We buy for the vehicle depots of several public transport authorities. Our fitters work for hours with raised arms under trains and buses, and shoulder complaints are the main cause of lost days. We ask for a wearable passive support (an upper-body exoskeleton) that takes part of the arms' weight.

1. Supply 1,000 a year, at no more than €3,500 each.
2. It needs no battery, charging or cable.
3. At its strongest setting it lifts each raised upper arm with 32 N (3.3 kg), wherever the arm support is set. The weakest setting gives two thirds of that or less, with at least five settings in all. Fitters change them with the 6 mm hexagon key in their kits.
4. It doesn't push on a hanging arm, and its arms can be held down while it is put on.
5. It follows the arm from 15° behind the body to 150° up, 50° out to the side, and through 80° of swing across the front. Each side gives way by 50 mm as the shoulder moves.
6. One size fits wearers of 1.70 to 1.90 m, waists of 0.85 to 1.10 m and upper arms of 240 to 340 mm round.
7. Mass: 4.0 kg at most.
8. It stands out no more than 85 mm from the side of the upper arm, because inspection pits are narrow.
9. If an arm slips out under full load, the support stops without damage.
10. Duty: 2,000 lifts a shift for five years, in dust and grease. All fabric that touches the wearer comes off for washing, with hand tools at most.
11. The maker builds light mechanical equipment. Tooling must pay for itself within 2,000 units, and a small bench crew assembles by hand.

---

**What the arms ask of the back**

1. *Loads.* I take 32 N on the cuff of a level arm, about 0.33 m in front of the spine, and the 9 N that its box weighs, at about 0.25 m. Both arms therefore bend the frame's neck with 2 × (32 N × 0.33 m + 9 N × 0.25 m) = 26 N m. The wearer takes this as a couple between belt and back pad, 0.43 m apart: about 60 N at each. At the hinge behind the shoulder, one arm and its box give about 12 N m.

**A lift that disappears when the arm hangs**

2. *Springs on a geared crank.* Tension springs need no supply. They pull on a 15 mm crank that stands at dead centre while the arm hangs, so the lift is zero there. A crank directly on the shoulder shaft would be simpler, but at 150° it has turned 150° too and gives only about a fifth of its peak, where the arm still needs half. I put the crank on a 41-tooth gear that rolls round a 29-tooth one, so it turns 0.71 times as far. The lift then peaks near 92°, where the arm is heaviest, and keeps about two thirds of its peak at 150°.

3. *Two springs side by side.* Each has 3 mm wire, 20 mm outside diameter, 17 active coils and 10 N/mm. At the strongest setting the peak is 2 × 10 N/mm × 29.7 mm × 15 mm × sin 65° × 0.71 = 5.7 N m. The springs' slant leaves about 5.5. One spring at the same stress would be 28 mm across and make the box about 8 mm deeper. The largest pull is 385 N a spring, about 780 MPa in the wire, so the coils need shot-peening, which the model doesn't call for yet. Hooks would be the weak point at this duty, so the dead coils screw onto threaded plugs.

4. *Gears.* Module 1.25, 5 mm wide. The teeth carry 8.1 N m / 25.6 mm = 315 N, about 140 MPa at the root (315 / (5 × 1.25 × 0.36)). Case-hardened 16MnCr5 endures some 400 MPa there.

5. *Seven settings in three quarters of a turn.* A snail cam moves the springs' lower end in 2 mm steps. A screw with 1.25 mm pitch would need almost ten turns for the same 12 mm. Behind each seat the cam rises again, so the springs themselves hold the setting. The shaft has a 6 mm hexagon socket.

**Ends of travel, and an arm that slips out**

6. *Stops beside the gears.* The springs release about ½ × 20 N/mm × (38.4² − 15.9²) mm² = 12 J, of which lifting the box takes nearly 2. A stop arm keyed to the shaft meets a 16 × 25 mm polyurethane bumper at 170°, so no blow passes through the teeth. At −20° a 6 mm buffer takes over. With 100 N at the outermost cuff position it carries 19.6 N m / 31 mm = 630 N. The springs, past dead centre there, add about 60 N. That is some 4.6 MPa on the 150 mm² that the stop arm covers.

7. *Lock.* A thumb lever drops its tooth into a notched disc on the shaft while the arm hangs. A ball plunger keeps it open or locked.

**Following a shoulder that moves**

8. *Slide, pivot, hinge.* A single ball joint behind the shoulder can't follow a shoulder that shifts outward. Each side has a wide miniature rail with 60 mm of travel, drawn inward by elastic webbing, then a sideways pivot (−10 to 60°) and an upright hinge (90° in all). The pivot has two 6805 bearings 15.5 mm apart. At 2.9 kN each they bear 2.9 × 15.5 = 45 N m of tilt. The pivot has no spring; the wearer's arm carries that axis.

9. *Moulded links.* Links milled from aluminium would be stiffer, but four deep parts per set don't suit the price. Die-casting tools cost more than moulds for nylon, though the payback of neither is worked out yet. I chose ribbed PA6-GF30, with steel where load is concentrated: a 6 mm hinge pin, and four hollow dowels that key the outer link to the shaft's flange.

10. *A recess for the outer link.* The link is 12 mm thick at the hub. Laid over a lid of full depth it would bring the arm's outside to 87 mm. In a 13 mm recess it stays flush, and the total from arm to outer face is 74 mm.

**Frame and harness**

11. *One 5 mm plate of 6061-T6.* Beside the upper window about 55 mm of metal is left: 26 N m / (55 × 5² / 6 mm³) = 113 MPa, and 179 MPa in a slipped arm's blow of 41 N m. 6061-T6 yields at about 240 MPa. A 4 mm plate would reach 280 MPa in that blow, and bend twice as far. Carbon fibre would be lighter, but hand lay-up at this volume doesn't suit the price.

12. *Fit.* The frame's foot slides in a guide on the lumbar plate, with a button in one of five holes 15 mm apart. Belt, cuffs and shoulder straps close with hook and loop.

**How the pieces are made**

- Links, shells, slider covers, caps, the central bracket and the height guide are injection moulded, with draft and rounded pockets. Bearing and dowel seats are cut afterwards.
- Frame, chassis plates, bridges, spring brackets and levers are laser-cut, then drilled, milled or reamed; the frame is bent too. None needs a die or a mould of its own.
- Shafts, pins and plugs are turned. Gears are hobbed and hardened. One spring gear serves both sides.
- Foam and belt cloth are cut with steel-rule dies; webbing is cut to length and sewn.
- Bought: rails and blocks, bearings, bumpers, plungers, keys, dowels, screws, buckle and elastic webbing. There are no cables or hoses.

**Order of assembly, and service**

1. Screw the plugs into the springs and pin the upper ones to the upper bracket. Build the crank round it, and the cam with its shaft and cheeks.
2. Set crank and cam into the chassis plate. Pin the lower plugs last, at the lowest setting with the crank at its upper stop, where the springs are stretched least.
3. Close the bridge over two rigging pins that time the gears, then fit the lock disc.
4. Lay the works into the inner shell, fit the cuff rail, close the outer shell, and fit outer link, hub cap and cuff.
5. Rivet lumbar plate and height guide round the frame's foot, and screw on the central bracket. Build the sliders on their rails, screw these to the frame and hook on the elastic straps. Pin on the arms.
6. Screw on the belt, thread the sewn straps through their slots and press on the pads.

For service, hub cap and outer link come off first, then six screws open the box.

**Check against the brief**

1. Price: not costed. Moulded links, laser-cut plates and the shared spring gear serve it.
2. No supply: met.
3. Lift: missed over the outer 50 mm of the cuff's travel. Of the 5.5 N m, the box's own weight takes about 0.9 (0.9 kg, 0.1 m from the shoulder). The rest gives a level arm 32 N up to 144 mm from the shoulder, but only 24 N at the last cuff position, 196 mm. An outer stop at 140 mm would give 4.6 N m / 0.14 m = 33 N there and leave about 30 mm of adjustment, but so near the shoulder the cuff runs into the harness (point 5). The cuff's shape and the way of the shoulder straps must be worked out together before the stop can move in, and tried on wearers. Those 33 N leave barely 1 N for friction and the springs' tolerance, so both must be worked out and the springs stiffened if they take more. The lift there must also be measured with the damper of point 9 fitted. Settings: met, seven; the weakest, with 3.3 N m, lifts about half as much. Above and below level the lift falls, as the arm's need does. Key: met.
4. Hanging arm: met with the arm straight down. At 15° behind the body the springs have passed dead centre and push it further back, with about 1.5 N m at the strongest setting. This stays open: a light counter-spring on the stop arm must balance it, or the buyer must say whether it may remain. Lock: met.
5. Movement: met with the cuff 182 mm from the shoulder, as drawn: −20 to 170°, 60° out, 90° of swing, 60 mm of slide. Missed with the cuff at 125 mm: on an arm raised to 150°, the cradle meets the shoulder strap after about 66° of swing, of the 80° needed.
6. Fit: met by layout, 1.68 to 1.92 m, waists 0.80 to 1.14 m, arms 220 to 360 mm; to be tested on wearers.
7. Mass: missed. I estimate 4.4 kg; the metal frame and steel rails are the price of the cost aim. At least 0.4 kg and the dampers' own mass must come out, of which a carbon-fibre frame and aluminium cuff rails would give only about 0.3 kg. If 4.0 kg can't be had within €3,500, I must ask the buyer which limit may give.
8. Width at the arm: met, 74 mm.
9. Slipped arm: missed by my own estimate, and to be tested. There is no damper, and I estimate a peak of up to 41 N m against the pivot bearings' 45, which is a thin margin. With the arm 60° out to the side, 41 × sin 60° = 36 N m of it tips the rail's block lengthwise, slightly more than the 34 N m that it bears. Each side needs a damper that runs free at a working arm's speed but holds back a loose box long before the bumper, sized so that bearings and block keep their makers' safety factor for shocks. It also slows the box beside the wearer's head, but adds mass and cost, and room for it among the works must still be found.
10. Duty: not shown. The springs' wire goes from about 780 MPa on a hanging arm to 390 MPa at 150°; its fatigue life must be worked out, then tested. Dust: the lock's slot, the 8 mm hole behind the cam's shaft and the gaps round dial and shoulder shaft need seals, which the model lacks. Washing: met; straps, pads and cuffs peel off, and four screws free the belt.
11. Tooling and labour: not costed. Moulds and steel-rule dies are the only large tools, and all assembly is by hand.

One more weak spot: the nylon links give. I expect the cuff to sink by about 20 mm under load, still to be measured. Creep of damp nylon must be worked out too, and the ribs deepened if it adds much.

The model below has none of these changes yet. It can't be released before price and tooling are costed, the dampers and the nearer cuff stop are in, the cuff clears the straps, the push on a drawn-back arm is settled, the springs' life is shown, the box is sealed, and the mass is down or the buyer has accepted more.

design.py (build123d, millimetres) builds the pieces and their assembly, and ends with product, the parts list, where each made piece names the folder of its shop programs. Its other words: bodies: what moves as one, the first standing still; joins: how the copies of a body hold; joints: a tree, each at 0 in the pose drawn; after: joints that move first; holds_by: the pair that keeps a setting, or hand, or load; stops: copies that meet at the end of a range; loops: pins that close a linkage; couples: gears, screws, belts and cables; followers: pushed along until they touch; springs: their two ends; order: each copy with the way it comes from, and how far; show: about six seconds of the product at work; stands: false if it is held, hung or bolted down; mounted: what a wall, door or bench holds; carries: the load of its use; yearly: how many are made in a year; spec: the ratings, loads, sizes and flows of such a product; tools: tool points with their payload; tolerances: datums, sizes and fits that matter, by piece. Part 1 of 4:

FILE: design.py
import math
from functools import cache

from build123d import *


LEFT, RIGHT = -1, 1
SIDES = (LEFT, RIGHT)
SIDE_NAME = {LEFT: "left", RIGHT: "right"}

PRESS, SEAT, SMALL_SEAT = 0.03, 0.02, 0.012  # interference: pins and bushes; main bearings, and pins in hard steel or a thin eye; crank bearings
SLIP, FLOAT, LEAD = 0.01, 0.2, 0.4  # a shaft's play in a bearing's ring; end float; the chamfer at the mouth of a seat

SLIDE = {LEFT: 97, RIGHT: 110}  # A1, along the wing from its bend
ABDUCTION = {LEFT: 7, RIGHT: 9}  # A2
SWING = {LEFT: -50, RIGHT: -27}  # A3, 0 where the box points straight ahead of its wing
FLEXION = {LEFT: 133, RIGHT: 150}  # A4, 0 where the arm hangs
CUFF_AT = 182  # A5, from A4
LEVEL = 3  # counted from 0: the fourth of seven
ABDUCTION_RANGE, SWING_RANGE, FLEXION_RANGE = (-10, 60), (-65, 25), (-20, 170)

# ---- T-frame, in the flat: x across, y up. An outline is a list of corners (x, y, radius), anticlockwise
FRAME_T, FRAME_BEND_R = 5, 18  # both arms bend the neck with 21 N m: 92 MPa
WING_ROOT, SWEEP, RAIL_HEIGHT, WING_L = 48, 10, 547, 166
SPINE_BENDS = ((481, -3), (312, 7.5))  # height and angle: the spine follows the hollow of the back
TONGUE = 24  # half the width of the foot, which slides in the height guide
FRAME_HALF = [(TONGUE, 86, 10), (TONGUE, 204, 12), (65, 222, 12), (34, 470, 200), (34, 507, 14), (105, 515, 200), (WING_ROOT + WING_L, 516, 18), (WING_ROOT + WING_L, 578, 18), (150, 588, 80), (100, 589, 100), (58, 593, 70)]
FRAME_DIP = (0, 577, 70)
UPPER_WINDOW = [(-17, 348, 4), (0, 352, 25), (17, 348, 4), (7, 468, 6.5), (-7, 468, 6.5)]
LOWER_WINDOW = [(10, 215, 8), (24, 272, 120), (19, 339, 16), (-19, 339, 16), (-24, 272, 120), (-10, 215, 8)]
SLOT_W, SLOT_L = 5, 56
TOP_SLOT, LOW_SLOT = (116, 578.5), (45.5, 260)
WING_WINDOWS = [(100, 200, 523, 537), (100, 200, 557, 567)]  # beside the rail
FOOT_WINDOW = (-11, 11, 180, 206, 8)  # under the lumbar cover
MIDDLE_WINDOW = [(8, 534, 7), (24, 564, 5), (-24, 564, 5), (-8, 534, 7)]  # under the central bracket

# ---- Trunk height: a button in the middle one of five holes, for wearers of 1.68 to 1.92 m
HEIGHT_STEPS, HEIGHT_PITCH, BUTTON_AT, BUTTON_D, BUTTON_HEAD = 5, 15, 138, 10, (14, 1)
BUTTON_CATCH, BUTTON_LIFT, STEM_D, BUTTON_PLAY, WELL_D = 3, 3.5, 6, 0.5, 20  # pressed by its stem, the button leaves its hole, and the stem runs in a slot
BUTTON_SPRING, BUTTON_WASHER = (9.5, 0.6, 2, 10.5, 7), (12, 4.3, 1)  # outside, wire, coils, free and fitted length; DIN 9021 M4
HEIGHT_TRAVEL = (HEIGHT_STEPS - 1) * HEIGHT_PITCH
PEG_X, PEG_D = 15, 5
GUIDE_HALF, GUIDE_FROM, GUIDE_TO, GUIDE_WALL, GUIDE_PLAY, GUIDE_HOOP = 39, 106, 164, 2, 0.3, 7
GUIDE_LEAN, GUIDE_HOOP_T, GUIDE_ROOT = 3, 2.9, GUIDE_WALL / 2  # its ends lean, for the mould's halves shut on each other there; the hoops at their foot; the radius at the foot of its walls
GUIDE_TOP = FRAME_T + GUIDE_PLAY + GUIDE_WALL
STEM_TOP = GUIDE_TOP + BUTTON_SPRING[4]
WELL_TOP = STEM_TOP + BUTTON_WASHER[2] + 2.2
RIVETS = [(x, y) for x in (-33, 33) for y in (GUIDE_FROM + 8, GUIDE_TO - 8)]
LUMBAR_T = 2

# ---- Pads: foam, laminated between a knitted facing and a loop backing, and bound with tape
FOAM_T, CLOTH_T, TAPE_T, TAPE_LEG = 5, 0.35, 0.5, 6
HOOK_PATCH = (15, 40, 2.5)  # self-adhesive patches hold the back and lumbar pads, which peel off for washing
BACK_PATCHES, LUMBAR_PATCHES = [(75, 547), (205, 547), (32, 372)], [(36, 80), (19, 156)]  # on the right half

# ---- Belt and lumbar pads
BELT_AT, BELT_W, BELT_T, BELT_R, BELT_FROM, BELT_FLAT = 112, 115, 1.5, 100, 42, 62
BELT_BENDS, BELT_GAP, BELT_SIDE, BELT_LAP, BELT_UNDER = (62, 28, 90), 20, 20, 70, 75  # the halves lap by 270, for waists of 0.8 to 1.14 m
HOOK_T, BELT_HOOK, BELT_BOUND_FROM = 1, 100, 181  # hook tape; belt and straps have loop on both faces; the belt is bound where it leaves the cover
BELT_BAR, BELT_SCREWS = (50, 8, 80, 4), (-30, 30)  # the belt unscrews for washing: its bars' place, width, length and thickness
LUMBAR_COVER_T, BINDING_W, BINDING_T = 0.5, 7, TAPE_T
LUMBAR_COVER_HALF = [(93, -1, 30), (194, 55, 45), (194, 168, 45), (96, 224, 40), (39, 224, 1), (37, 238, 1)]
LUMBAR_SEAM = (105, 3, 17, 207)  # a piped seam: its place, width and ends
LUMBAR_PAD_HALF = [(90, 6, 30), (176, 58, 40), (176, 168, 40), (92, 200, 40)]
LUMBAR_PLATE_HALF = [(70, 54, 25), (108, 66, 20), (108, 158, 20), (70, 180, 25)]
LUMBAR_PLATE_BEND, LUMBAR_VENT = 24, (-27, 27, 62, 100, 10)

# ---- Back pad and straps
BACK_PAD_HALF = [(17, 336, 14), (20, 292, 8), (63, 292, 8), (41, 465, 150), (41, 500, 26), (105, 508, 200), (221, 509, 25), (221, 584, 25), (150, 594, 80), (100, 595, 100), (58, 600, 70)]
BACK_PAD_DIP, BACK_PAD_WINDOW = (0, 584, 70), [(-14, 351, 4), (14, 351, 4), (4.5, 464, 4), (-4.5, 464, 4)]
STRAP_W, STRAP_T, STRAP_GRIP = 50, 1.5, 1.1  # a clamp or bar squeezes webbing to STRAP_GRIP
# The shoulder strap's way, from its top slot: (straight before, angle, radius, skew of the bend)
STRAP_RISE = [(23, -38, 20, 17)]
STRAP_OVER = [(97, -52, 55), (5, -55, 70), (40, -35, 120)]
STRAP_UNDER = [(125.8, -32, 60, 40.6), (68.5, -109.6, 40, -52.5), (94.9, -77.5, 15, -25.4)]
STRAP_LAST, STRAP_LAP, LAP_HOOK = 38.3, 64, (50, 46)  # each end goes round the bar beside its slot and closes on itself with hook tape, so that the harness comes off for washing
SHOULDER_PAD_W, SHOULDER_PAD_FROM, SHOULDER_PAD_END = 72, 35, 100
# The tab is hook tape, sewn to the shoulder strap over 75. It grips 100 of the back strap, which ends 60 short of the shoulder strap: it takes in 60, and lets out 60
TAB_FROM, STRAP_JOINT, BACK_STRAP_END, TAB_END, STRAP_TIP = 69, 10, -13, -21, 2  # the two ends are the angles at which their last bends stop
CHEST_W, CHEST_AT, CHEST_TAIL, BUCKLE, BUCKLE_BAR = 20, 62, 45, (48, 26, 9), (17.5, 3)
# A width strap is cut to WIDTH_STRAP_CUT. Its 75 between crimp and clamp are stretched to 85 at the inner stop and 146 at the outer one, and pull with about 3 to 19 N
WIDTH_STRAP_W, WIDTH_STRAP_CUT, STRAP_HOOK = 32, 92, (0.8, 3.5, 7.5)  # its hook: thickness, and where the crimp begins and ends

# ---- Central bracket, about the middle between the rails
BRACKET_H, BRACKET_WALL, BRACKET_SEAT, LADDER_HALF = 15, 2.5, 8, 18
BRACKET_FOOT = [(17.5, -45, 6), (21, -29, 14), (33, -23, 3), (33, -LADDER_HALF, 1.8)]
BRACKET_HEAD = [(36, LADDER_HALF, 1.8), (36, 22.6, 1.8), (29.5, 22.6, 4), (24, 31, 7)]
BRACKET_POCKETS = [[(15.3, -42.5, 3.5), (18.8, -27.5, 10), (27, -23.5, 1.4), (27, -20.5, 1.4)], [(26, 20.5, 2), (22.5, 28.5, 3)]]
BRACKET_EARS, EAR_H = (44, 4), 11
BRACKET_SCREWS = [(-12, -34), (12, -34), (0, 24.5)]
INNER_BAR, OUTER_BAR, BAR_D, BAR_AT, BAR_L, BAR_DEPTH = 6, 17, 4, 10, 50, 52.5
BARS = [side * x for side in SIDES for x in (INNER_BAR, OUTER_BAR)]  # a strap goes round its inner bar and hooks on its outer one; hooked straight on either bar, it suits wider shoulders
STRAP_RIB_AT, STRAP_RIB_R = 30, 1.5  # a round-topped rib lifts each strap clear of its rail

# ---- A1: a wide MGW9 rail, tapped M4 from below, with an MGW9H block, which bears 54 N m of roll and 34 of pitch and yaw at rest
WIDE_RAIL, WIDE_BLOCK, WIDE_BLOCK_HOLES = (125, 18, 7), (50.7, 30, 12), (24, 23)
WIDE_RAIL_FROM, WIDE_RAIL_PITCH, WIDE_RAIL_END = 28, 30, 10
WIDE_RAIL_HOLES = [WIDE_RAIL_FROM + WIDE_RAIL_END + k * WIDE_RAIL_PITCH for k in range(4)]
WIDE_RAIL_TO = WIDE_RAIL_FROM + WIDE_RAIL[0]
RAIL_STOP_AT, *WIDE_RAIL_SCREWS = WIDE_RAIL_HOLES
SLIDE_RANGE = (RAIL_STOP_AT + 3.8 + WIDE_BLOCK[0] / 2, WIDE_RAIL_TO - WIDE_BLOCK[0] / 2)
END_CAP, END_CAP_H, END_CAP_SEAT = [(WIDE_RAIL_TO, -30, 2.1), (WING_L, -27, 12), (WING_L, 27, 12), (WIDE_RAIL_TO, 30, 2.1)], 8.5, 4
END_CAP_SCREWS = [((WIDE_RAIL_TO + WING_L) / 2, y) for y in (-12, 12)]

# ---- A2, about its axis: x outward, y up, z away from the wing
CARRIAGE_Z, CARRIAGE_T = WIDE_BLOCK[2], 4
CARRIAGE = [(-52, -41, 4), (-46, -47, 4), (-24, -20, 5), (-4, -21, 6), (6, -58, 4), (15.5, -55.5, 4), (10, -22, 5), (20, -18, 9), (20, 20, 19), (-26, 20, 6), (-33, 38, 4), (-41, 36, 4), (-42, -26, 10)]
CARRIAGE_WINDOWS = [[(-35, y0, 2), (-22, y0, 2), (-22, y1, 2), (-35, y1, 2)] for y0, y1 in ((-15, -7), (7, 15))]
PIVOT_BEARING, PIVOT_SPAN, NYLON_PRESS = (25, 28.8, 37, 7), 15.5, 0.08  # two 6805 of 2.9 kN at rest, this far apart, bear 45 N m of tilt: bore, inner ring, outside, width
STUB_FLANGE, STUB_SHOULDER, STUB_PILOT, STUB_BORE, RETAINER, RETAINER_SPIGOT = (41, 3.5), 27, (24, 3), (21, 16.5), (28, 1.5), (10, 1.5)
STOP_R, STOP_D, STOP_WAY, STOP_L = 33.5, 10, 180, 9
CLAMP_X, CLAMP_HALF, CLAMP_W, CLAMP_T = -37, 20, 9, 1.2
LINK_TOP, LINK_H, LINK_WALL, LINK_RIB, DISC_R, PIVOT_HUB_D, GUSSET_R = 29.5, 50, 2.8, 2.4, 42, 44, 36
POCKET_ROOT, SLOT_ROOT, CUSP_ROOT = LINK_WALL / 2, 1, 0.5  # the radius in the corners of moulded pockets; of narrow ones and grooves; of those that run out beside a hub, where more would sink
STUB_Z = CARRIAGE_Z + CARRIAGE_T
PIVOT_Z = [STUB_Z + STUB_FLANGE[1] + 0.5 + k * PIVOT_SPAN for k in (0, 1)]
PIVOT_TOP, PIVOT_SEAT_D, BORING_STOCK = PIVOT_Z[1] + PIVOT_BEARING[3], PIVOT_BEARING[2] - NYLON_PRESS, 0.35
COVER_RIM = [(24, -65, 14), (49, -9, 60), (34, 43, 40), (-51, 43, 10), (-63, -46, 14)]
COVER_FACE = [(12, -41, 3), (26, -3, 30), (18, 25, 20), (-36, 25, 3), (-54, -37, 5)]
COVER_FOOT, COVER_EDGE, COVER_TOP, COVER_WALL, COVER_GATE = 9.5, 34, 46, 1.5, (-61, 112)
COVER_SEAM = (22, 0.4)  # a step round the skirt: its level and depth
COVER_SCREWS = [(-46, -41), (-36.5, 32), (10, -52)]  # two lie below the wing; with the slider at its outer stop, the top slot shows the third
TICK_AT, TICK_STEP = 6, 6

# ---- A3 and the outer link
KNUCKLE_R, KNUCKLE_HALF, FINGER, FINGER_PLAY, PIN_D, PIN_BUSH_D, PIN_HEAD = 7, 10, 10, 0.5, 6, 8, 9  # the stops' shoulders end KNUCKLE_HALF from the pin
HINGE = (104, -25, LINK_TOP - KNUCKLE_HALF)  # from A2
LEG = 20  # the outer link leaves its hinge at this angle forward
HUB = (62, 32, -128)  # from the hinge: outward, up, rearward
LINK_BEND_R, LINK_INNER_R, LINK_FLAT_T, LINK_FLANGE, RISE_FROM, RISE_R = 45, 30, 12, 4, -98, 110
GROOVE_FROM, GROOVE_DEPTH, GROOVE_R = (11, 13, 11), 6, 68
INNER_CROSSES, OUTER_CROSSES = (40, 68, 96), (-120, -104, -78, -52, -20)  # the ribs cross between these places along each link, against twist
DISC_RIBS = (70, 125, 185, 250)
FINGER_CROSS, FINGER_BRACE, FINGER_CORE = (-128, -102), (-118, -115), 2.3  # a small cross ties the outer link's two fingers together, and two braces tie each to its wall; the slot that keeps a finger from sinking
HUB_R, CAP_R, CAP_SEAT, HUB_FLOOR, CAP_T = 29.5, 24.7, 5.5, 3.5, 2
CAP_FOOT = 0.8  # a chamfer, to clear the round corner of the cap's seat
FLANGE_Z = -CAP_SEAT - HUB_FLOOR

# ---- Torque box, about A4: x toward the elbow, y forward, z outward from the link's face
BOX = [(-42, -52, 42), (140, -12, 300), (243, -15, 22), (243, 72, 26), (85, 94, 300), (4, 85, 55), (-42, 34, 60)]
WALL, SHELL_DRAFT, LIP_H, SEAM_BREAK = 1.5, 2, 1.8, 0.3
SHELL_ROOT, RIB_ROOT = WALL / 2, 0.4  # the radius inside shells and slider covers: in corners and round bosses, and along ribs
SEAM, RECESS, ARM_FACE, HEAD_FACE = -20, -13, -51.5, -62
# A facet is a crease from one point to another, and the slope to the right of it
FACET = ((212, 69), (20, 50), 20)
BEVEL = ((212, -10), (212, 69), 23)
RECESS_FOOT = [(-80, -80, 0), (148, -80, 0), (14, 30, 30), (14, 110, 0), (-80, 110, 0)]
RECESS_TOP = [(-80, -80, 0), (166, -80, 0), (20, 40, 24), (20, 110, 0), (-80, 110, 0)]
RECESS_SEAM, GROOVE = [(78, -28), (41, 2), (15, 2)], (1, 0.5)  # a shadow line in the recess; such a line's width and depth
LABEL, LID_RIBS = (77, 128, 38, 61), (95, 128, 175)  # the rating label's recess; ribs under the lid
HEAD_STEP = ((78, 20), (50, 90), 40)
SCOOP, SCOOP_END, SCOOP_FROM = ((0, -42.5), (140, -12), 60), ((104, 10), (104, -10), 40), -38
BULGE_R, BULGE_HALF = 27.5, 8
SHELL_SCREWS = [(-17.8, 47.8, -28), (58, -19, -28), (60, 79, -26), (135, 75, -21), (232, 2, -24), (229, 55, -24)]  # with the level of each joint
LOCK_WAY, LOCK_SLOT = 126, (-17, 11.5)  # the open lever stands at the first end of its slot
DIAL_D, DIAL_FACE, DIAL_RING, REAR_HOLE_D = 14, 73.5, 22, 8

# ---- Torque generator: gears, cam and needle bearing run in grease
MODULE, SUN_TEETH, PLANET_TEETH, FACE, BACKLASH = 1.25, 29, 41, 5, 0.08
CENTRES, PLANET_WAY, CRANK = MODULE * (SUN_TEETH + PLANET_TEETH) / 2, 47, 15
RATIO = SUN_TEETH / PLANET_TEETH
PLANET = (CENTRES * math.cos(math.radians(PLANET_WAY)), CENTRES * math.sin(math.radians(PLANET_WAY)))
LINE, SPRING_Z = PLANET[1], -31.5  # the springs pull along this line
SHOE_LINE = LINE - 2  # the upper bracket's tail then stays midway between the springs as they swing
PLATE_T, CHASSIS_Z, BRIDGE_Z = 4, ARM_FACE + WALL, -21
POST_Z, POST_D = CHASSIS_Z + PLATE_T, 7
POST_L = BRIDGE_Z - POST_Z
MAIN_BEARING, CRANK_BEARING, BEARING_FLANGE_T = (15, 19, 28, 30.5, 7), (8, 11.5, 19, 22, 6), 1.5  # F6902 and F698: bore, inner ring, outside, flange, width
NEEDLE, NEEDLE_SLEEVE, SHIM_D = (8, 12, 8), (15, 18), 21  # HK0808, which bears 2.6 kN at rest; its steel sleeve and the sleeve's collar; DIN 988
RACE_L, CRANK_PIN_D = NEEDLE[2] + 2 * FLOAT, 6  # the crank pins' shoulders set the crank's length
GEAR_Z, WEB_Z = SPRING_Z - RACE_L / 2 - FACE, SPRING_Z + RACE_L / 2
FLANGE_D, FLANGE_T, FLANGE_PCD, FLANGE_WAYS = 34, 5.5, 24, (40, 130, -130, -40)  # unevenly spaced: the link goes on one way only
DOWEL_D, DOWEL_IN, DOWEL_HEAD = 6, 1.5, (8.5, 0.8)  # hollow dowels carry the torque, and keep the screws' force off the nylon
DOWEL_PRESS, DOWEL_SLIP, DOWEL_POSITION = 0.06, 0.06, 0.03  # tight in the link's reamed holes, free in the flange's seats; the zone that both lie in
SHAFT_TURN, SHAFT_FLATS = 20, (5.5, -4)  # key and lock notch, seen in the hanging box; unequal flats clock the lock disc
SUN_HUB_D, KEY5, KEY3 = 22, (5, 20, 3, 2.3), (3, 6, 1.8, 1.4)  # DIN 6885 keys: width, length, depth in the shaft and in the hub
KEY_PLAY = 0.04
WEB_T, WEB_R, JOURNAL_PRESS, TIE_WAY = 4, 6.5, 0.006, 60  # a second pin, behind the crank pin, keeps the web from turning
POST_AT, BRIDGE_DOWEL_AT, BRIDGE_DOWEL, DOWEL_PLAY = (28, 65), (46, 0), (4, 32), 0.03
PLATE_WINDOWS = [[(-14.5, 15.5, 2), (-4, 19, 10), (9, 18, 3), (16, 28, 6), (15, 38, 3), (5, 36, 6), (1, 31, 4), (-11, 35, 2)], [(19, 6, 2), (36, 4, 2), (31, 14, 3), (17, 16, 2)], [(14.5, 43, 3), (31, 48, 3), (31, 58, 3), (14.5, 61, 3)]]
PLATE_HEAD = [(-17, 40.5, 10), (-22, 12, 20), (-19, -22, 18)]
CHASSIS = [*PLATE_HEAD, (52, -6.5, 5), (54, 5, 5), (176, 5, 12), (186, -6, 6), (219, -6, 3), (219, 14.5, 3), (166, 14.5, 4), (166, 61, 4), (219, 61, 3), (219, 70, 3), (186, 70, 20), (160, 68, 100), (32, 68.5, 10), (17, 83, 5.5)]
CHASSIS_WINDOWS = [[(46, 14.5, 6), (112, 14.5, 6), (112, 38, 4), (160, 38, 3), (160, 60, 3), (38, 60, 5), (46, 44, 10)], [(117, 14.5, 3), (160, 14.5, 3), (160, 22, 3), (117, 22, 3)], *PLATE_WINDOWS]
BRIDGE = [*PLATE_HEAD, (58, -5.5, 30), (219, -6, 3), (219, 3, 3), (181, 3, 3), (181, 61, 3), (219, 61, 3), (219, 70, 3), (186, 70, 20), (160, 66, 20), (60, 66, 60), (25, 72, 6), (-1, 60.5, 8)]
BRIDGE_WINDOWS = [[(53, 0.5, 5), (176, 0.5, 4), (176, 60, 4), (36, 60, 4), (52, 38, 10), (50, 22, 10), (41, 12, 5)], *PLATE_WINDOWS]
# A keyed arm ends both ways of A4, past the gears. A box that slips its cuff flies up with 10 J: the bumper gives 8 mm, the links and frame the rest, and the blow peaks at 30 to 41 N m.
STOP_PAD_D, BUMPER, BUFFER, BUMPER_WAY, BUMPER_Z, BUMPER_STUD, BUMPER_SEAT = 16, (25, 27, -3.5), (6, 31, 2.5), 147, -31, 4, (16, 6)
STOP_ARM = [(-12.5, -12.5, 12.4), (7, -12.5, 12), (16, BUMPER[2], 5), (37.5, BUMPER[2], 1), (37.5, BUFFER[2], 1), (22, BUFFER[2], 1.5), (20, 5.5, 4), (3, 12.5, 12), (-12.5, 12.5, 12.4)]
STOP_ARM_FLOAT, RIG_R, RIG_D, GEAR_WINDOW = 0.3, 19, 3, (14, 66, 14)  # the window lightens the spring gear: its radius, half angle and width
YOKE_L, YOKE_REACH, YOKE_EYE_R, BRACKET_T, BRACKET_W, GUIDE_PIN_D, SHOE = 110, 45.5, 10.5, 4, 11, 4, (12, 7, 16)
SPRING_HALF, SPRING_D, WIRE, COILS, DEAD_COILS, SPRING_PITCH = 18, 20, 3, 17, 2, 3.25  # open-wound, so with no initial tension; 10 N/mm each: the torque peaks at 3.3 to 5.5 N m over the seven levels
SPRING_FREE = (COILS + 2 * DEAD_COILS) * SPRING_PITCH
PLUG, PLUG_REACH, PLUG_BORE = (16, SPRING_PITCH, DEAD_COILS * SPRING_PITCH), 7, (9, 4)  # the dead coils at each end screw onto a plug: its thread's diameter, pitch and length; from its pin to the coil
PLUG_DEPTH, PLUG_ROOT, PLUG_FLANKS, PLUG_RUN_OUT = 0.6 * SPRING_PITCH, 0.5, 60, PLUG_REACH - SPRING_PITCH / 2  # the thread has a flat root, so that the wire beds on both flanks and the coil just grips them
FORK_D, FORK_TIP, FORK_DEEP, FORK_GAP, PLUG_PIN_D, EYE_END = 12, 5, BRACKET_W / 2 + 0.15, BRACKET_T + 0.3, 4, SPRING_HALF + 6  # the fork is pinned fast on its bracket; the coil takes the 6 degrees of tilt
CAM_X, CAM_T, CAM_SHAFT_D, CAM_PIN_D, KEY_SOCKET = 206, 6, 10, 6, (6, 7)
LEVELS, LEVEL_TURN, CAM_LOW, CAM_STEP, CAM_KEY = 7, 45, 8.5, 2, 3  # the keyway lies under seat CAM_KEY
CAM_HOLE_D, CAM_HOLES = 7, (11.5, (76, 128))  # they lighten its high side: their size, radius and angles
LIP_SLOPE, LIP_L, CREST_R, CAM_WALL = 7, 1.8, 3, 6  # behind each seat the cam rises again, so that the springs hold the setting
TENSION_L, TENSION_T, TENSION_W, TENSION_END, OVERRUN = 48.5, 2, 18, 4, 0.8
CHEEK_GAP, CHEEK_T, CHEEK_FROM, CHEEK_TO, CHEEK_SCREWS, EAR_W = 30.5, 6, 170, 219, (192, 214.5), 6
LOCK_PIVOT, LOCK_THROW, LOCK_Z, LOCK_T = (7, 54), 7.5, -51, 5
LOCK_STUD_D, LOCK_PIN, LOCK_TIP_D, LOCK_HEAD, LOCK_ROOT = 8, (6, 32), 5, (11, 1.5), 0.4  # an arm that is lifted against the lock with 30 N m bends the pin with 240 MPa, of the 900 that it bears
LOCK_WASHER = (14, 8.2, 0.75)  # the plunger keeps the lever on the pin's head, so that its 0.25 of play lies above this washer
DETENT_R, DETENT_WAY, DETENT_SEAT = 22, 60, 2.2  # a ball of 10 N in one of two seats: about 11 N at the thumb
PLUNGER, DETENT_BALL, DETENT_GAP = (5, 12), 3, 0.3
LOCK_DISC_R, LOCK_NOTCH, LOCK_DISC_T, SHIM_T = 22, 5, 3, 0.5

# ---- A5: an MGN9 rail with an MGN9C block, and the cuff
RAIL9, BLOCK9, BLOCK9_HOLES = (115, 9, 6.5), (28.9, 20, 10), (10, 15)
RAIL9_FROM, RAIL9_Y, RAIL9_PITCH, RAIL9_END = 95, 10, 20, 7.5
RAIL9_HOLES = [RAIL9_FROM + RAIL9_END + k * RAIL9_PITCH for k in range(6)]
RAIL9_SCREWS = [RAIL9_HOLES[k] for k in (0, 2, 3, 5)]
CUFF_RANGE = (RAIL9_FROM + BLOCK9[0] / 2, RAIL9_FROM + RAIL9[0] - BLOCK9[0] / 2)
SHELL_TIE = (140, 64)
CRADLE_T, CRADLE_W, CUFF_FLAT, CUFF_SIDE, CUFF_R = 3, (34, 20), 12, 18, 45
CUFF_WASHER = (6, 3.2, 0.5)  # ISO 7092: it keeps the cradle's screws off the floor of the block's threads
CUFF_STRAP_W, CUFF_PAD_W = 50, 70
CUFF_TAIL, CUFF_UNDER = 70, 32  # the last bends of the strap's two ends. Drawn on an arm of 310 round, its hook tape has loop under all of it from 220 to 360, and under two thirds at 380


# ---------------------------------------------------------------- Helpers


def sin(angle):
    return math.sin(math.radians(angle))


def cos(angle):
    return math.cos(math.radians(angle))


def tan(angle):
    return math.tan(math.radians(angle))


def polar(radius, angle):
    return radius * cos(angle), radius * sin(angle)


def both_halves(half, *middle):
    """The corners of a symmetric outline, from those of its right half."""
    return [*half, *middle, *((-x, y, r) for x, y, r in reversed(half))]


def outline(corners, inset=0.0, z=0.0):
    """A face through rounded corners, drawn in by inset."""
    points, ends, edges = [Vector(x, y, z) for x, y, _ in corners], [], []
    for k, (_, _, r) in enumerate(corners):
        come, go = (points[k] - points[k - 1]).normalized(), (points[(k + 1) % len(points)] - points[k]).normalized()
        turn = math.degrees(math.atan2(come.cross(go).Z, come.dot(go)))
        inward = Vector(0, 0, 1).cross(come + go).normalized()
        corner = points[k] + inward * (inset / cos(turn / 2))
        r = r and max(r - inset * math.copysign(1, turn), 0.3)
        reach = r * tan(abs(turn) / 2)
        ends.append((corner - come * reach, corner + inward * math.copysign(r / cos(turn / 2) - r, turn), corner + go * reach))
    for k, (a, middle, b) in enumerate(ends):
        if (a - ends[k - 1][2]).length > 1e-6:
            edges.append(Edge.make_line(ends[k - 1][2], a))
        if corners[k][2]:
            edges.append(Edge.make_three_point_arc(a, middle, b))
    return Face(Wire(edges))


def oblong(x0, x1, y0, y1, r=0):
    return [(x0, y0, r), (x1, y0, r), (x1, y1, r), (x0, y1, r)]


def drafted(corners, z0, z1, draft=1.0, inset=0.0):
    """A prism that narrows from z0 to z1."""
    return Solid.make_loft([outline(corners, inset + d, z).outer_wire() for z, d in ((z0, 0), (z1, abs(z1 - z0) * tan(draft)))], ruled=True)


def peg(x, y, d, z0, z1, draft=0.5):
    """A round boss or core pin, d across at z0, that narrows toward z1."""
    plane, height = Plane((x, y, z0), z_dir=(0, 0, z1 - z0)), abs(z1 - z0)
    return Solid.make_cone(d / 2, d / 2 - height * tan(draft), height, plane) if draft else Solid.make_cylinder(d / 2, height, plane)


def creases(shape):
    """The edges in which two faces meet at an angle."""
    normals = {}
    for face in shape.faces():
        for edge in face.edges():
            normals.setdefault(edge, []).append(face.normal_at(edge @ 0.5))
    return ShapeList(edge for edge, pair in normals.items() if pair[0].get_angle(pair[-1]) > 3)


def rounded_core(core, radius, mouth):
    """The steel that forms a pocket, with every edge rounded but those of its open end at z = mouth."""
    return core.fillet(radius, [edge for edge in creases(core) if abs(edge.center().Z - mouth) > 0.01])


def turned(profile):
    """The half section of a round piece from (radius, z) points, for revolve about Z."""
    return Face(Wire.make_polygon([(r, 0, z) for r, z in profile]))


def slope(a, b, angle, z=0.0, up=1):
    """The plane that leaves level z along the line a to b, and falls away to the right of it."""
    along = (Vector(*b) - Vector(*a)).normalized()
    return Plane((*a, z), along, along.cross(Vector(0, 0, 1)) * sin(angle) + Vector(0, 0, up * cos(angle)))


def tube(outside, inside, length):
    with BuildPart() as part:
        with BuildSketch():
            Circle(outside / 2)
            Circle(inside / 2, mode=Mode.SUBTRACT)
        extrude(amount=length)
    return part.part


TAP_DRILL, PITCH = {3: 2.5, 4: 3.3, 5: 4.2}, {3: 0.5, 4: 0.7, 5: 0.8}


def tapped_hole(d, depth):
    """Blind, in the part that is being built; the drill goes three pitches deeper than the thread."""
    return Hole(d / 2, depth), Hole(TAP_DRILL[d] / 2, depth + 3 * PITCH[d])


def seat_hole(d, depth=None):
    """A reamed or bored hole with its lead-in, in the part that is being built."""
    return CounterSinkHole(d / 2, d / 2 + LEAD, depth, 90)


def grid(pitch_x, pitch_y):
    return [(i * pitch_x / 2, j * pitch_y / 2) for i in (-1, 1) for j in (-1, 1)]


def plate_blank(corners, windows):
    with BuildSketch() as blank:
        add(outline(corners))
        add([outline(window) for window in windows], mode=Mode.SUBTRACT)
    return blank.sketch.face()


def arc_slot(radius, start, end, width):
    """A curved slot about the origin; start and end are the angles of its end centres."""
    with BuildSketch() as slot:
        SlotArc(Edge.make_three_point_arc(*(polar(radius, a) for a in (start, (start + end) / 2, end))), width)
    return slot.sketch.face()


def handed(shape, side):
    """The piece itself for the right side, its mirror image for the left."""
    return shape if side == RIGHT else shape.mirror(Plane.XZ)


# A bend of sheet or cloth is (x, y, heading, angle, radius): the middle of its line in the flat, the way across it, and its inner radius.


def k_factor(radius, t):
    return 0.38 if radius <= t else 0.43 if radius <= 3 * t else 0.5


def allowance(angle, radius, t):
    return math.radians(abs(angle)) * (radius + k_factor(radius, t) * t)


def bend_start(bend, t):
    x, y, heading, angle, radius = bend
    return Pos(x, y) * Rot(0, 0, heading) * Pos(-allowance(angle, radius, t) / 2, 0)


def curl(bend, t, share=1.0):
    """The turn about a bend's axis, seen from where the bend starts."""
    height = t + bend[4] if bend[3] > 0 else -bend[4]
    return Pos(0, 0, height) * Rot(0, -bend[3] * share, 0) * Pos(0, 0, -height)


def beyond(chain, t):
    """Where the flat comes to lie after a chain of bends."""
    place = Location()
    for bend in chain:
        start = bend_start(bend, t)
        place = place * start * curl(bend, t) * Pos(-allowance(*bend[3:], t), 0) * start.inverse()
    return place


def in_a_row(start, heading, t, steps):
    """Bends along a strip, from steps of (straight before it, angle, radius) and perhaps a skew; and the length that they take."""
    chain, run = [], 0
    for straight, angle, radius, *skew in steps:
        length = allowance(angle, radius, t) / cos(sum(skew))
        x, y = polar(run + straight + length / 2, heading)
        chain.append((start[0] + x, start[1] + y, heading + sum(skew), angle, radius))
        run += straight + length
    return chain, run


def bent_zone(face, bend, t):
    """The part of a blank that lies in a bend, wrapped round it."""
    length, sections = allowance(*bend[3:], t), []
    count = max(4, round(abs(bend[3]) / 6), round(length / 4))
    for k in range(count + 1):
        x = length * k / count
        if k in (0, count):
            ys = [v.Y for v in face.vertices() if abs(v.X - x) < 1e-4]
        else:
            ys = [v.Y for e in face.intersect(Edge.make_line((x, -2000), (x, 2000))) for v in e.vertices()]
        sections.append(curl(bend, t, k / count) * Wire.make_polygon([(0, min(ys), 0), (0, max(ys), 0), (0, max(ys), t), (0, min(ys), t)]))
    if abs(face.area - length * face.bounding_box().size.Y) > 1e-3:
        return Solid.make_loft(sections)
    return Solid.revolve(Face(sections[0]), abs(bend[3]), Axis((0, 0, t + bend[4] if bend[3] > 0 else -bend[4]), (0, -bend[3], 0)))


def bent(blank, t, *chains, span=2000):
    """A flat blank of thickness t, bent along each chain of bends in turn; a bend's line reaches span to each side."""
    base, solids = blank, []
    for chain in chains:
        rest = None
        for k, bend in enumerate(chain):
            start, place, length = bend_start(bend, t), beyond(chain[:k], t), allowance(*bend[3:], t)
            far, zone = (start * outline(oblong(0, x, -span, span)) for x in (2000, length))
            if k:
                solids += [place * Solid.extrude(f, (0, 0, t)) for f in (rest - far).faces()]
            else:
                rest, base = base, Compound((base - far).faces())
            solids += [place * start * bent_zone(start.inverse() * f, bend, t) for f in (rest & zone).faces()]
            rest = Compound((rest & start * outline(oblong(length, 2000, -span, span))).faces())
        solids += [beyond(chain, t) * Solid.extrude(f, (0, 0, t)) for f in rest.faces()]
    first, *others = [Solid.extrude(f, (0, 0, t)) for f in base.faces()] + solids
    return first.fuse(*others, tol=1e-4)


def run_into(bend, t, x, y, span):
    """How far a point of the flat lies in or past a bend, up to the bend's length."""
    across = Vector(x - bend[0], y - bend[1]).rotate(Axis.Z, -bend[2])
    length = allowance(*bend[3:], t)
    return min(max(across.X + length / 2, 0), length) if abs(across.Y) < span else 0


def lies_at(x, y, t, chains, span=2000):
    """Where a point of the flat comes to lie, with the flat's axes."""
    place = Location()
    for bend in (bend for chain in chains for bend in chain):
        if run := run_into(bend, t, x, y, span):
            start = bend_start(bend, t)
            place = place * start * curl(bend, t, run / allowance(*bend[3:], t)) * Pos(-run, 0) * start.inverse()
    return place * Pos(x, y)


# ---------------------------------------------------------------- Places
# On the left, every local y points the other way, so that left pieces are mirror images about XZ.


def at(side, x, y, z=0.0, turn=0.0):
    return Pos(x, side * y, z) * Rot(0, 0, side * turn)


def face_up(side, t):
    """A flat piece serves both sides: on the left it is turned over."""
    return Location() if side == RIGHT else Pos(0, 0, t) * Rot(180, 0, 0)


OVER = Rot(180, 0, 0)
BACK = Location(Plane((0, FRAME_T, 0), (1, 0, 0), (0, -1, 0)))
WING_BEND = {side: [(side * WING_ROOT, RAIL_HEIGHT, 90 - 90 * side, -SWEEP, FRAME_BEND_R)] for side in SIDES}
SPINE_BEND = [(0, y, -90, angle, FRAME_BEND_R) for y, angle in SPINE_BENDS]
FRAME_BENDS, BEND_SPAN = [*WING_BEND.values(), SPINE_BEND], 85
FOOT = BACK * beyond(SPINE_BEND, FRAME_T)
MIDDLE = BACK * Pos(0, RAIL_HEIGHT, FRAME_T)


def wing(side):
    return BACK * beyond(WING_BEND[side], FRAME_T) * Pos(side * WING_ROOT, RAIL_HEIGHT, FRAME_T) * Rot(0, 0, 90 - 90 * side)


def slider(side):
    return wing(side) * Pos(SLIDE[side], 0, 0)


def inner_link(side):
    return slider(side) * at(side, 0, 0, 0, ABDUCTION[side])


def hinge(side):
    return inner_link(side) * at(side, *HINGE)


def outer_link(side):
    return hinge(side) * Rot(0, SWING[side], 0)


def hub(side):
    """A4 on the outer link: x forward, y up, z outward."""
    return outer_link(side) * at(side, *HUB) * Rot(0, 90, 0)


def box(side):
    return hub(side) * at(side, 0, 0, 0, FLEXION[side] - 90)


def way(place, x, y, z):
    """A direction of a place, in the product's frame."""
    return list((place * Pos(x, y, z)).position - place.position)


def spot(place, x=0, y=0, z=0):
    return list((place * Pos(x, y, z)).position)


# The gears are timed so that the crank stands at dead centre while the arm hangs.
CRANK_AT_REST = min((PLANET_WAY + 180 + 360 / PLANET_TEETH * ((PLANET_WAY - SHAFT_TURN) * SUN_TEETH / 360 - 0.5 - k) for k in range(PLANET_TEETH)), key=lambda a: abs(a - 180))


def crank_angle(flexion):
    return CRANK_AT_REST + RATIO * flexion


def crank_pin(flexion):
    return Vector(*PLANET) + Vector(*polar(CRANK, crank_angle(flexion)))


def yoke_in_box(flexion):
    """The crank pin, the upper bracket's angle, and how far along the springs' line its tail has brought the shoe."""
    pin = crank_pin(flexion)
    angle = math.degrees(math.asin((SHOE_LINE - pin.Y) / YOKE_L))
    return pin, angle, pin.X + YOKE_L * cos(angle)


SHOE_RANGE = (PLANET[0] - CRANK + YOKE_L, yoke_in_box(FLEXION_RANGE[1])[2])


def lower_bracket_x(level):
    return CAM_X + CAM_LOW + CAM_STEP * level + CAM_PIN_D / 2 - TENSION_L


def shaft(side):
    return hub(side) * at(side, 0, 0, 0, SHAFT_TURN - 90)


def crank(side):
    return box(side) * at(side, *PLANET, 0, crank_angle(FLEXION[side]))


def yoke(side):
    pin, angle, _ = yoke_in_box(FLEXION[side])
    return box(side) * at(side, pin.X, pin.Y, SPRING_Z, angle)


def shoe(side):
    return box(side) * at(side, yoke_in_box(FLEXION[side])[2], SHOE_LINE, CHASSIS_Z)


def across(side, x=CAM_X):
    """On the springs' line: x toward the elbow, z forward along the cam's shaft."""
    return box(side) * at(side, x, LINE, SPRING_Z) * Rot(-90 * side, 0, 0)


def cam(side):
    return across(side) * Rot(0, 0, LEVEL_TURN * (CAM_KEY - LEVEL))


def plug_places(side):
    """The two upper plugs, then the two lower ones, each rear one first: x along the pin, z toward the coil."""
    brackets = ((yoke(side) * Pos(YOKE_REACH, 0), 1), (box(side) * at(side, lower_bracket_x(LEVEL), LINE, SPRING_Z), -1))
    return [place * at(side, 0, off) * Location(Plane((0, 0, 0), (0, 0, 1), (toward, 0, 0))) for place, toward in brackets for off in (-SPRING_HALF, SPRING_HALF)]


def spring_lines(side):
    """For the rear and the front spring: its place on the upper plug, with z along the coil, and its length."""
    ends = [Vector(spot(place, 0, 0, PLUG_REACH)) for place in plug_places(side)]
    return [(Location(Plane(upper, way(box(side), 0, 0, 1), lower - upper)), (lower - upper).length) for upper, lower in zip(ends, ends[2:])]


SPRING_FITTED = math.floor(min(length for side in SIDES for _, length in spring_lines(side)))
STOPS = ((BUMPER, FLEXION_RANGE[1]), (BUFFER, FLEXION_RANGE[0]))
# In the box, at the foot of the bumper and of the buffer: x toward the stop arm
STOP_PLACES = [Rot(0, 0, BUMPER_WAY + FLEXION_RANGE[1] - flexion) * Pos(radius, face + math.copysign(length, face)) * Rot(0, 0, -math.copysign(90, face)) for (length, radius, face), flexion in STOPS]


def stop_foot(side, k):
    """At the foot of the bumper, 0, or the buffer, 1: y across the box, z toward the stop arm."""
    place = STOP_PLACES[k]
    return box(side) * at(side, place.position.X, place.position.Y, 0, place.orientation.Z) * Rot(0, 90, 0) * Rot(0, 0, 90)


def lock(side):
    return box(side) * at(side, *LOCK_PIVOT, LOCK_Z)


def detent(side):
    """At the centre of the detent's ball."""
    return lock(side) * at(side, *polar(DETENT_R, DETENT_WAY), math.sqrt(DETENT_BALL**2 - DETENT_SEAT**2) / 2)


def cuff(side):
    """On the cuff's block: x forward, z toward the arm."""
    return box(side) * at(side, CUFF_AT, RAIL9_Y, ARM_FACE - BLOCK9[2], 90) * OVER


# ---------------------------------------------------------------- Frame


def frame_blank():
    with BuildSketch() as blank:
        add(outline(both_halves(FRAME_HALF, FRAME_DIP)))
        add([outline(window) for window in (MIDDLE_WINDOW, UPPER_WINDOW, LOWER_WINDOW, oblong(*FOOT_WINDOW))], mode=Mode.SUBTRACT)
        for side in SIDES:
            with Locations((side * TOP_SLOT[0], TOP_SLOT[1])):
                SlotOverall(SLOT_L, SLOT_W, mode=Mode.SUBTRACT)
            with Locations((side * LOW_SLOT[0], LOW_SLOT[1])):
                SlotOverall(SLOT_L, SLOT_W, rotation=90, mode=Mode.SUBTRACT)
            add([outline(oblong(*sorted((side * x0, side * x1)), y0, y1, 5)) for x0, x1, y0, y1 in WING_WINDOWS], mode=Mode.SUBTRACT)
            with Locations((side * PEG_X, BUTTON_AT)):
                SlotOverall(HEIGHT_TRAVEL + PEG_D + 0.1, PEG_D + 0.6, rotation=90, mode=Mode.SUBTRACT)
        with Locations((0, BUTTON_AT)):
            Rectangle(STEM_D + BUTTON_PLAY, HEIGHT_TRAVEL, mode=Mode.SUBTRACT)
            with GridLocations(0, HEIGHT_PITCH, 1, HEIGHT_STEPS):
                Circle((BUTTON_D + BUTTON_PLAY) / 2, mode=Mode.SUBTRACT)
    return blank.sketch.face()


def rail_screw_places(side):
    return [wing(side) * Pos(a, 0, -FRAME_T) * OVER for a in WIDE_RAIL_SCREWS]


def frame_holes():
    """The countersunk holes, from the wearer's side, and the tapped ones, from behind."""
    sunk = [place for side in SIDES for place in rail_screw_places(side)]
    tapped = [MIDDLE * Pos(x, y) for x, y in BRACKET_SCREWS] + [wing(side) * Pos(x, y) for side in SIDES for x, y in END_CAP_SCREWS]
    return [[BACK.inverse() * place for place in places] for places in (sunk, tapped)]

def make_t_frame():
    sunk, tapped = frame_holes()
    with BuildPart() as part:
        add(bent(frame_blank(), FRAME_T, *FRAME_BENDS, span=BEND_SPAN))
        with Locations(*sunk):
            CounterSinkHole(2.25, 4.55, FRAME_T + 1, 90)
        with Locations(*tapped):
            Hole(1.5, FRAME_T + 1)
    return part.part


def bar_places():
    return [Pos(x, BRACKET_HEAD[-1][1], BAR_AT) * Rot(-90, 0, 0) for x in BARS]


def strap_rib_z():
    """The centre of a strap rib's round top: from there the strap runs along the wing to its clamp."""
    on_wing = (MIDDLE.inverse() * wing(RIGHT) * Pos(0, 0, CARRIAGE_Z - STRAP_T - STRAP_RIB_R)).position
    return on_wing.Z + (on_wing.X - STRAP_RIB_AT) * tan(SWEEP)


def make_central_bracket(drilled=True):
    crest, foot, roof = strap_rib_z(), STRAP_RIB_R + strap_rib_z() * tan(2), BRACKET_H - BRACKET_WALL
    with BuildPart() as part:
        add([drafted(both_halves(half), 0, BRACKET_H, 2) for half in (BRACKET_FOOT, BRACKET_HEAD)])
        fillet(part.edges().group_by(Axis.Z)[-1], 1.2)
        add(drafted(oblong(-BRACKET_EARS[0], BRACKET_EARS[0], LADDER_HALF + 0.6, LADDER_HALF + 0.6 + BRACKET_EARS[1], 1), 0, EAR_H, 2))
        with BuildSketch(Plane.XZ):
            with BuildLine():
                ThreePointArc((STRAP_RIB_AT - STRAP_RIB_R, crest), (STRAP_RIB_AT, crest + STRAP_RIB_R), (STRAP_RIB_AT + STRAP_RIB_R, crest))
                Polyline((STRAP_RIB_AT + STRAP_RIB_R, crest), (STRAP_RIB_AT + foot, 0), (STRAP_RIB_AT - foot, 0), (STRAP_RIB_AT - STRAP_RIB_R, crest))
            make_face()
            mirror(about=Plane.YZ)
        extrude(amount=LADDER_HALF + 1.5, both=True)
        with BuildSketch() as plan:
            add([outline(both_halves(half), roof * tan(2)) for half in BRACKET_POCKETS])
            with Locations(*BRACKET_SCREWS):
                Circle(5.3, mode=Mode.SUBTRACT)
        add(pockets(plan, roof, 0, 2, CUSP_ROOT), mode=Mode.SUBTRACT)
        for x, y in BRACKET_SCREWS:
            add([peg(x, y, 6.4, BRACKET_H, BRACKET_SEAT, 1), peg(x, y, 3.6, BRACKET_SEAT, 0, 1)], mode=Mode.SUBTRACT)
        if drilled:
            with Locations(*bar_places()):
                Hole((BAR_D - PRESS) / 2, BAR_DEPTH)
    return part.part


def make_end_cap():
    with BuildPart() as part:
        add(drafted(END_CAP, 0, END_CAP_H, 1))
        fillet(part.edges().group_by(Axis.Z)[-1], 1.8)
        with BuildSketch() as plan:
            add(outline(END_CAP, 2.3))
            with Locations(*END_CAP_SCREWS):
                Circle(5.2, mode=Mode.SUBTRACT)
        add(pockets(plan, END_CAP_H - 2.2, 0, 1), mode=Mode.SUBTRACT)
        for x, y in END_CAP_SCREWS:
            add([peg(x, y, 6.4, END_CAP_H, END_CAP_SEAT), peg(x, y, 3.4, 0, END_CAP_SEAT, 0)], mode=Mode.SUBTRACT)
    return part.part


def make_height_guide():
    tongue, floor, roof, top = TONGUE + GUIDE_PLAY, -GUIDE_PLAY, FRAME_T + GUIDE_PLAY, GUIDE_TOP + GUIDE_HOOP
    ends, back, wide, flange = (GUIDE_FROM - 5, GUIDE_TO + 5), tongue + GUIDE_WALL, GUIDE_HALF + 3, floor + GUIDE_WALL
    with BuildPart() as bay:  # between the hoops, one at each end, which take the frame's prying when one arm alone is raised
        add(drafted(oblong(-wide, wide, GUIDE_FROM + GUIDE_HOOP_T, GUIDE_TO - GUIDE_HOOP_T), flange, top + 1, -1))
        add(drafted(oblong(-back - 0.2, back + 0.2, *ends), floor, GUIDE_TOP), mode=Mode.SUBTRACT)
    with BuildPart() as part:
        add(drafted(oblong(-GUIDE_HALF, GUIDE_HALF, GUIDE_FROM, GUIDE_TO, 5), floor, top, GUIDE_LEAN))
        for side in SIDES:
            split(bisect_by=slope((side * back, 0), (side * back, side), 40, top), keep=Keep.BOTTOM)
        add([rounded_core(bay.solid(), GUIDE_ROOT, top + 1), rounded_core(drafted(oblong(-tongue - 0.1, tongue + 0.1, *ends), floor, roof), 0.7, floor)], mode=Mode.SUBTRACT)
        add([peg(side * PEG_X, BUTTON_AT, PEG_D, roof + 1, 1) for side in SIDES])
        fillet(part.edges(Select.NEW), 0.5)
        add(peg(0, BUTTON_AT, WELL_D + 2 * GUIDE_WALL, roof + 1, WELL_TOP, 1))  # a collar keeps a chair's back off the button
        fillet(part.edges(Select.NEW), GUIDE_ROOT)
        add(rounded_core(peg(0, BUTTON_AT, WELL_D, GUIDE_TOP, WELL_TOP, -1), GUIDE_ROOT, WELL_TOP), mode=Mode.SUBTRACT)
        add(peg(0, BUTTON_AT, BUTTON_SPRING[0] + 5, roof + 1, STEM_TOP - BUTTON_LIFT, 1))  # the spring's cup, which stops the button
        fillet(part.edges(Select.NEW), GUIDE_ROOT)
        add(rounded_core(peg(0, BUTTON_AT, BUTTON_SPRING[0] + 0.7, GUIDE_TOP, STEM_TOP, -1), 0.3, STEM_TOP), mode=Mode.SUBTRACT)
        add([peg(0, BUTTON_AT, STEM_D + 0.25, roof, GUIDE_TOP, 0), *(peg(x, y, 4.1, floor, roof, 0) for x, y in RIVETS)], mode=Mode.SUBTRACT)
    return part.part


def button_profile():
    """From the frame's front face at z = 0. It bears in the lumbar plate and in the guide, on both sides of the frame."""
    r, stem, head, under = BUTTON_D / 2, STEM_D / 2, BUTTON_HEAD[0] / 2, -GUIDE_PLAY - LUMBAR_T
    return [(0, under - BUTTON_HEAD[1]), (head, under - BUTTON_HEAD[1]), (head, under), (r, under), (r, BUTTON_CATCH - 0.3), (r - 0.3, BUTTON_CATCH), (stem, BUTTON_CATCH), (stem, STEM_TOP - 0.3), (stem - 0.3, STEM_TOP), (0, STEM_TOP)]


BUTTON_THREAD = 9


def make_height_button():
    with BuildPart() as part:
        revolve(turned(button_profile()))
        with Locations((0, 0, STEM_TOP)):
            tapped_hole(4, BUTTON_THREAD)
    return part.part


def make_button_spring():
    outside, wire, _, _, fitted = BUTTON_SPRING
    return tube(outside, outside - 2 * wire, fitted)


def belt_bar_blank():
    return outline(strip(-BELT_BAR[1] / 2, BELT_BAR[1] / 2, BELT_BAR[2], 3, 3))


def make_belt_bar():
    with BuildPart() as part:
        extrude(belt_bar_blank(), BELT_BAR[3])
        with Locations(*((0, y) for y in BELT_SCREWS)):
            Hole(1.5)
    return part.part


# ---------------------------------------------------------------- Shoulder chain


CARRIAGE_HOLES = [((0, 0), STUB_PILOT[0]), *((place, 3.4) for place in grid(*WIDE_BLOCK_HOLES) + COVER_SCREWS)]
CLAMP_SCREWS = [(CLAMP_X, y) for y in (-CLAMP_HALF, CLAMP_HALF)]


def make_carriage_plate(side):
    with BuildPart() as part:
        extrude(plate_blank(CARRIAGE, CARRIAGE_WINDOWS), CARRIAGE_T)
        for place, d in CARRIAGE_HOLES + [(place, 3) for place in CLAMP_SCREWS]:
            with Locations(place):
                Hole(d / 2)
        with Locations((0, 0, CARRIAGE_T)):
            seat_hole(STUB_PILOT[0])
        with Locations(Pos(*polar(STOP_R, STOP_WAY)) * OVER):
            CounterSinkHole(2.25, 4.55, CARRIAGE_T, 90)
    return handed(part.part, side)


STUB_STEP = PIVOT_Z[0] - STUB_Z
STUB_SINK = 6.8 + 2 * (STUB_STEP - STUB_FLANGE[1])  # the screws' countersinks, where they nick the shoulder


def stub_profile():
    """From its flange's underside at z = 0; its shoulder touches the inner ring alone."""
    (flange, t), (pilot, deep), r, ring = STUB_FLANGE, STUB_PILOT, (PIVOT_BEARING[0] - SLIP) / 2, STUB_SHOULDER / 2
    pilot, shoulder, top = pilot / 2 - 0.025, STUB_STEP, PIVOT_TOP + FLOAT / 2 - STUB_Z
    return [(0, -deep), (pilot - 0.3, -deep), (pilot, 0.3 - deep), (pilot, 0), (flange / 2, 0), (flange / 2, t), (ring, t), (ring, shoulder), (r, shoulder), (r, top - 0.5), (r - 0.5, top), (0, top)]


def make_pivot_stub():
    profile, (bore, deep), (recess, spigot) = stub_profile(), STUB_BORE, RETAINER_SPIGOT
    foot, top = profile[0][1], profile[-1][1]
    with BuildPart() as part:
        revolve(turned(profile))
        revolve(turned([(0, foot), (bore / 2, foot), (bore / 2, foot + deep), (0, foot + deep + 0.3 * bore)]), mode=Mode.SUBTRACT)
        with Locations((0, 0, top)):
            CounterBoreHole(2, recess / 2, spigot)
        with Locations(*((x, y, STUB_STEP) for x, y in grid(*WIDE_BLOCK_HOLES))):
            CounterSinkHole(1.7, STUB_SINK / 2, STUB_STEP, 90)
    return part.part


def make_stop_pin():
    return tube(STOP_D, 4, STOP_L)


def retainer_profile():
    """From the stub's end at z = 0; its spigot lies in the stub's recess, and takes the screw's head."""
    (d, t), spigot, deep = RETAINER, RETAINER_SPIGOT[0] / 2 - 0.1, RETAINER_SPIGOT[1] - 0.1
    return [(0, -deep), (spigot - 0.3, -deep), (spigot, 0.3 - deep), (spigot, 0), (d / 2, 0), (d / 2, t), (0, t)]


def make_retainer():
    with BuildPart() as part:
        revolve(turned(retainer_profile()))
        with Locations((0, 0, RETAINER[1])):
            CounterSinkHole(2.25, 4.55, RETAINER[1] + RETAINER_SPIGOT[1], 90)
    return part.part


def clamp_blank():
    with BuildSketch() as blank:
        SlotCenterToCenter(2 * CLAMP_HALF, CLAMP_W, rotation=90)
        with Locations((0, -CLAMP_HALF), (0, CLAMP_HALF)):
            Circle(1.7, mode=Mode.SUBTRACT)
    return blank.sketch.face()


def make_strap_clamp():
    with BuildPart() as part:
        extrude(clamp_blank(), CLAMP_T)
    return part.part


@cache
def cover_skin(inset):
    """The slider cover as one solid, drawn in by inset: its skirt and its facets."""
    edge = COVER_EDGE - inset * 0.4
    with BuildPart() as skin:
        add(drafted(COVER_RIM, edge, COVER_FOOT, -1.5, inset))
        loft([outline(COVER_RIM, inset, edge), outline(COVER_FACE, inset * 0.35, COVER_TOP - inset)], ruled=True)
        if not inset:
            fillet([e for e in skin.edges() if abs(e.bounding_box().center().Z - COVER_EDGE) < 0.01], 2.5)
            fillet(skin.edges().group_by(Axis.Z)[-1], 2)
    return skin.part


HOOD_HALF, HOOD_H = WIDTH_STRAP_W / 2 + 5, 15


def cover_openings():
    """The mouth for the width strap, and the gap in which the inner link swings."""
    gate = [(0, 0, 0), (*polar(110, COVER_GATE[0]), 0), (110, 0, 0), (*polar(110, 60), 0), (*polar(110, COVER_GATE[1]), 0)]
    return [drafted(oblong(-70, -40, -HOOD_HALF, HOOD_HALF), COVER_FOOT - 1, HOOD_H, 3), drafted(gate, COVER_FOOT - 1, LINK_TOP + 1, 3)]


def make_slider_cover(side):
    hood = HOOD_HALF + COVER_WALL
    with BuildPart() as part:
        add([cover_skin(0), drafted(COVER_RIM, COVER_SEAM[0], COVER_FOOT, -0.6, -COVER_SEAM[1] - (COVER_EDGE - COVER_SEAM[0]) * tan(1.5))])
        add(drafted(oblong(-64, -45, -hood, hood, 2), COVER_FOOT, HOOD_H + COVER_WALL, 3))  # over the width strap
        add([rounded_core(cover_skin(COVER_WALL), SHELL_ROOT, COVER_FOOT), *cover_openings()], mode=Mode.SUBTRACT)
        for x, y in COVER_SCREWS:
            add(peg(x, y, 5.6, STUB_Z, COVER_TOP, -0.75) & cover_skin(COVER_WALL / 2))
            fillet(part.edges(Select.NEW), SHELL_ROOT)
            add(peg(x, y, 2.4, STUB_Z, STUB_Z + 11), mode=Mode.SUBTRACT)
        add(Rot(0, 0, TICK_AT) * drafted(oblong(31, 50, -0.6, 0.6), COVER_EDGE, COVER_TOP, 0) - cover_skin(0.6), mode=Mode.SUBTRACT)
    return handed(part.part, side)


def knuckle():
    """What is cut off a finger's tip, about the hinge and toward +x: it leaves a round nose, and two sloping shoulders that stop the swing."""
    stop, r = (SWING_RANGE[1] - SWING_RANGE[0]) / 2, KNUCKLE_R
    nose, flat = polar(r, stop), (r * cos(stop) - 8 * sin(stop), r * sin(stop) + 8 * cos(stop))
    with BuildPart() as waste:
        with BuildSketch(Plane.XZ):
            with BuildLine():
                ThreePointArc(nose, (r - 0.3, 0), (nose[0], -nose[1]))
                Polyline(nose, flat, (30, flat[1]), (30, -flat[1]), (flat[0], -flat[1]), (nose[0], -nose[1]))
            make_face()
        extrude(amount=LINK_H, both=True)
    return waste.part


def rib(a, b, z0, z1, t=LINK_RIB, draft=0.75):
    """A drafted rib from point a to point b, t thick at its root z0."""
    run = Vector(*b) - Vector(*a)
    return Pos(*a) * Rot(0, 0, math.degrees(math.atan2(run.Y, run.X))) * drafted(oblong(0, run.length, -t / 2, t / 2), z0, z1, draft)


def rib_foot(a, b, t=LINK_RIB):
    """The same rib, as a face at its root."""
    run = Vector(*b) - Vector(*a)
    return Pos(*a) * Rot(0, 0, math.degrees(math.atan2(run.Y, run.X))) * outline(oblong(0, run.length, -t / 2, t / 2))


def pockets(plan, floor, mouth, draft=0.75, radius=POCKET_ROOT):
    """One for each face of a plan: it widens from its floor to its mouth, and is round in every corner."""
    rounds = [Face(face.outer_wire().offset_2d(-radius - 0.1).offset_2d(radius + 0.1)) for face in plan.faces()]
    return [rounded_core(Solid.extrude_taper(Pos(0, 0, floor) * face, (0, 0, mouth - floor), -draft), radius, mouth) for face in rounds]


def inner_link_outline(tip):
    low, high = HINGE[1] - LINK_H / 2, HINGE[1] + LINK_H / 2
    return [(-DISC_R, -DISC_R, DISC_R), (42, -DISC_R, 60), (68, low, 50), (tip, low, 2), (tip, high, 2), (63, high, 45), (17.4, DISC_R, DISC_R), (-DISC_R, DISC_R, DISC_R)]


def crosses(stations):
    """The diagonals between each two stations, given as (x, lower y, upper y)."""
    return [((x0, a), (x1, b)) for (x0, *ends0), (x1, *ends1) in zip(stations, stations[1:]) for a, b in zip(ends0, ends1[::-1])]


def stop_slot(wall=0.0):
    """The stop pin runs in it, and lies snugly in each of its ends."""
    short = math.degrees(0.15 / STOP_R)
    return arc_slot(STOP_R, STOP_WAY - ABDUCTION_RANGE[1] + short, STOP_WAY - ABDUCTION_RANGE[0] - short, STOP_D + 0.3 + 2 * wall)
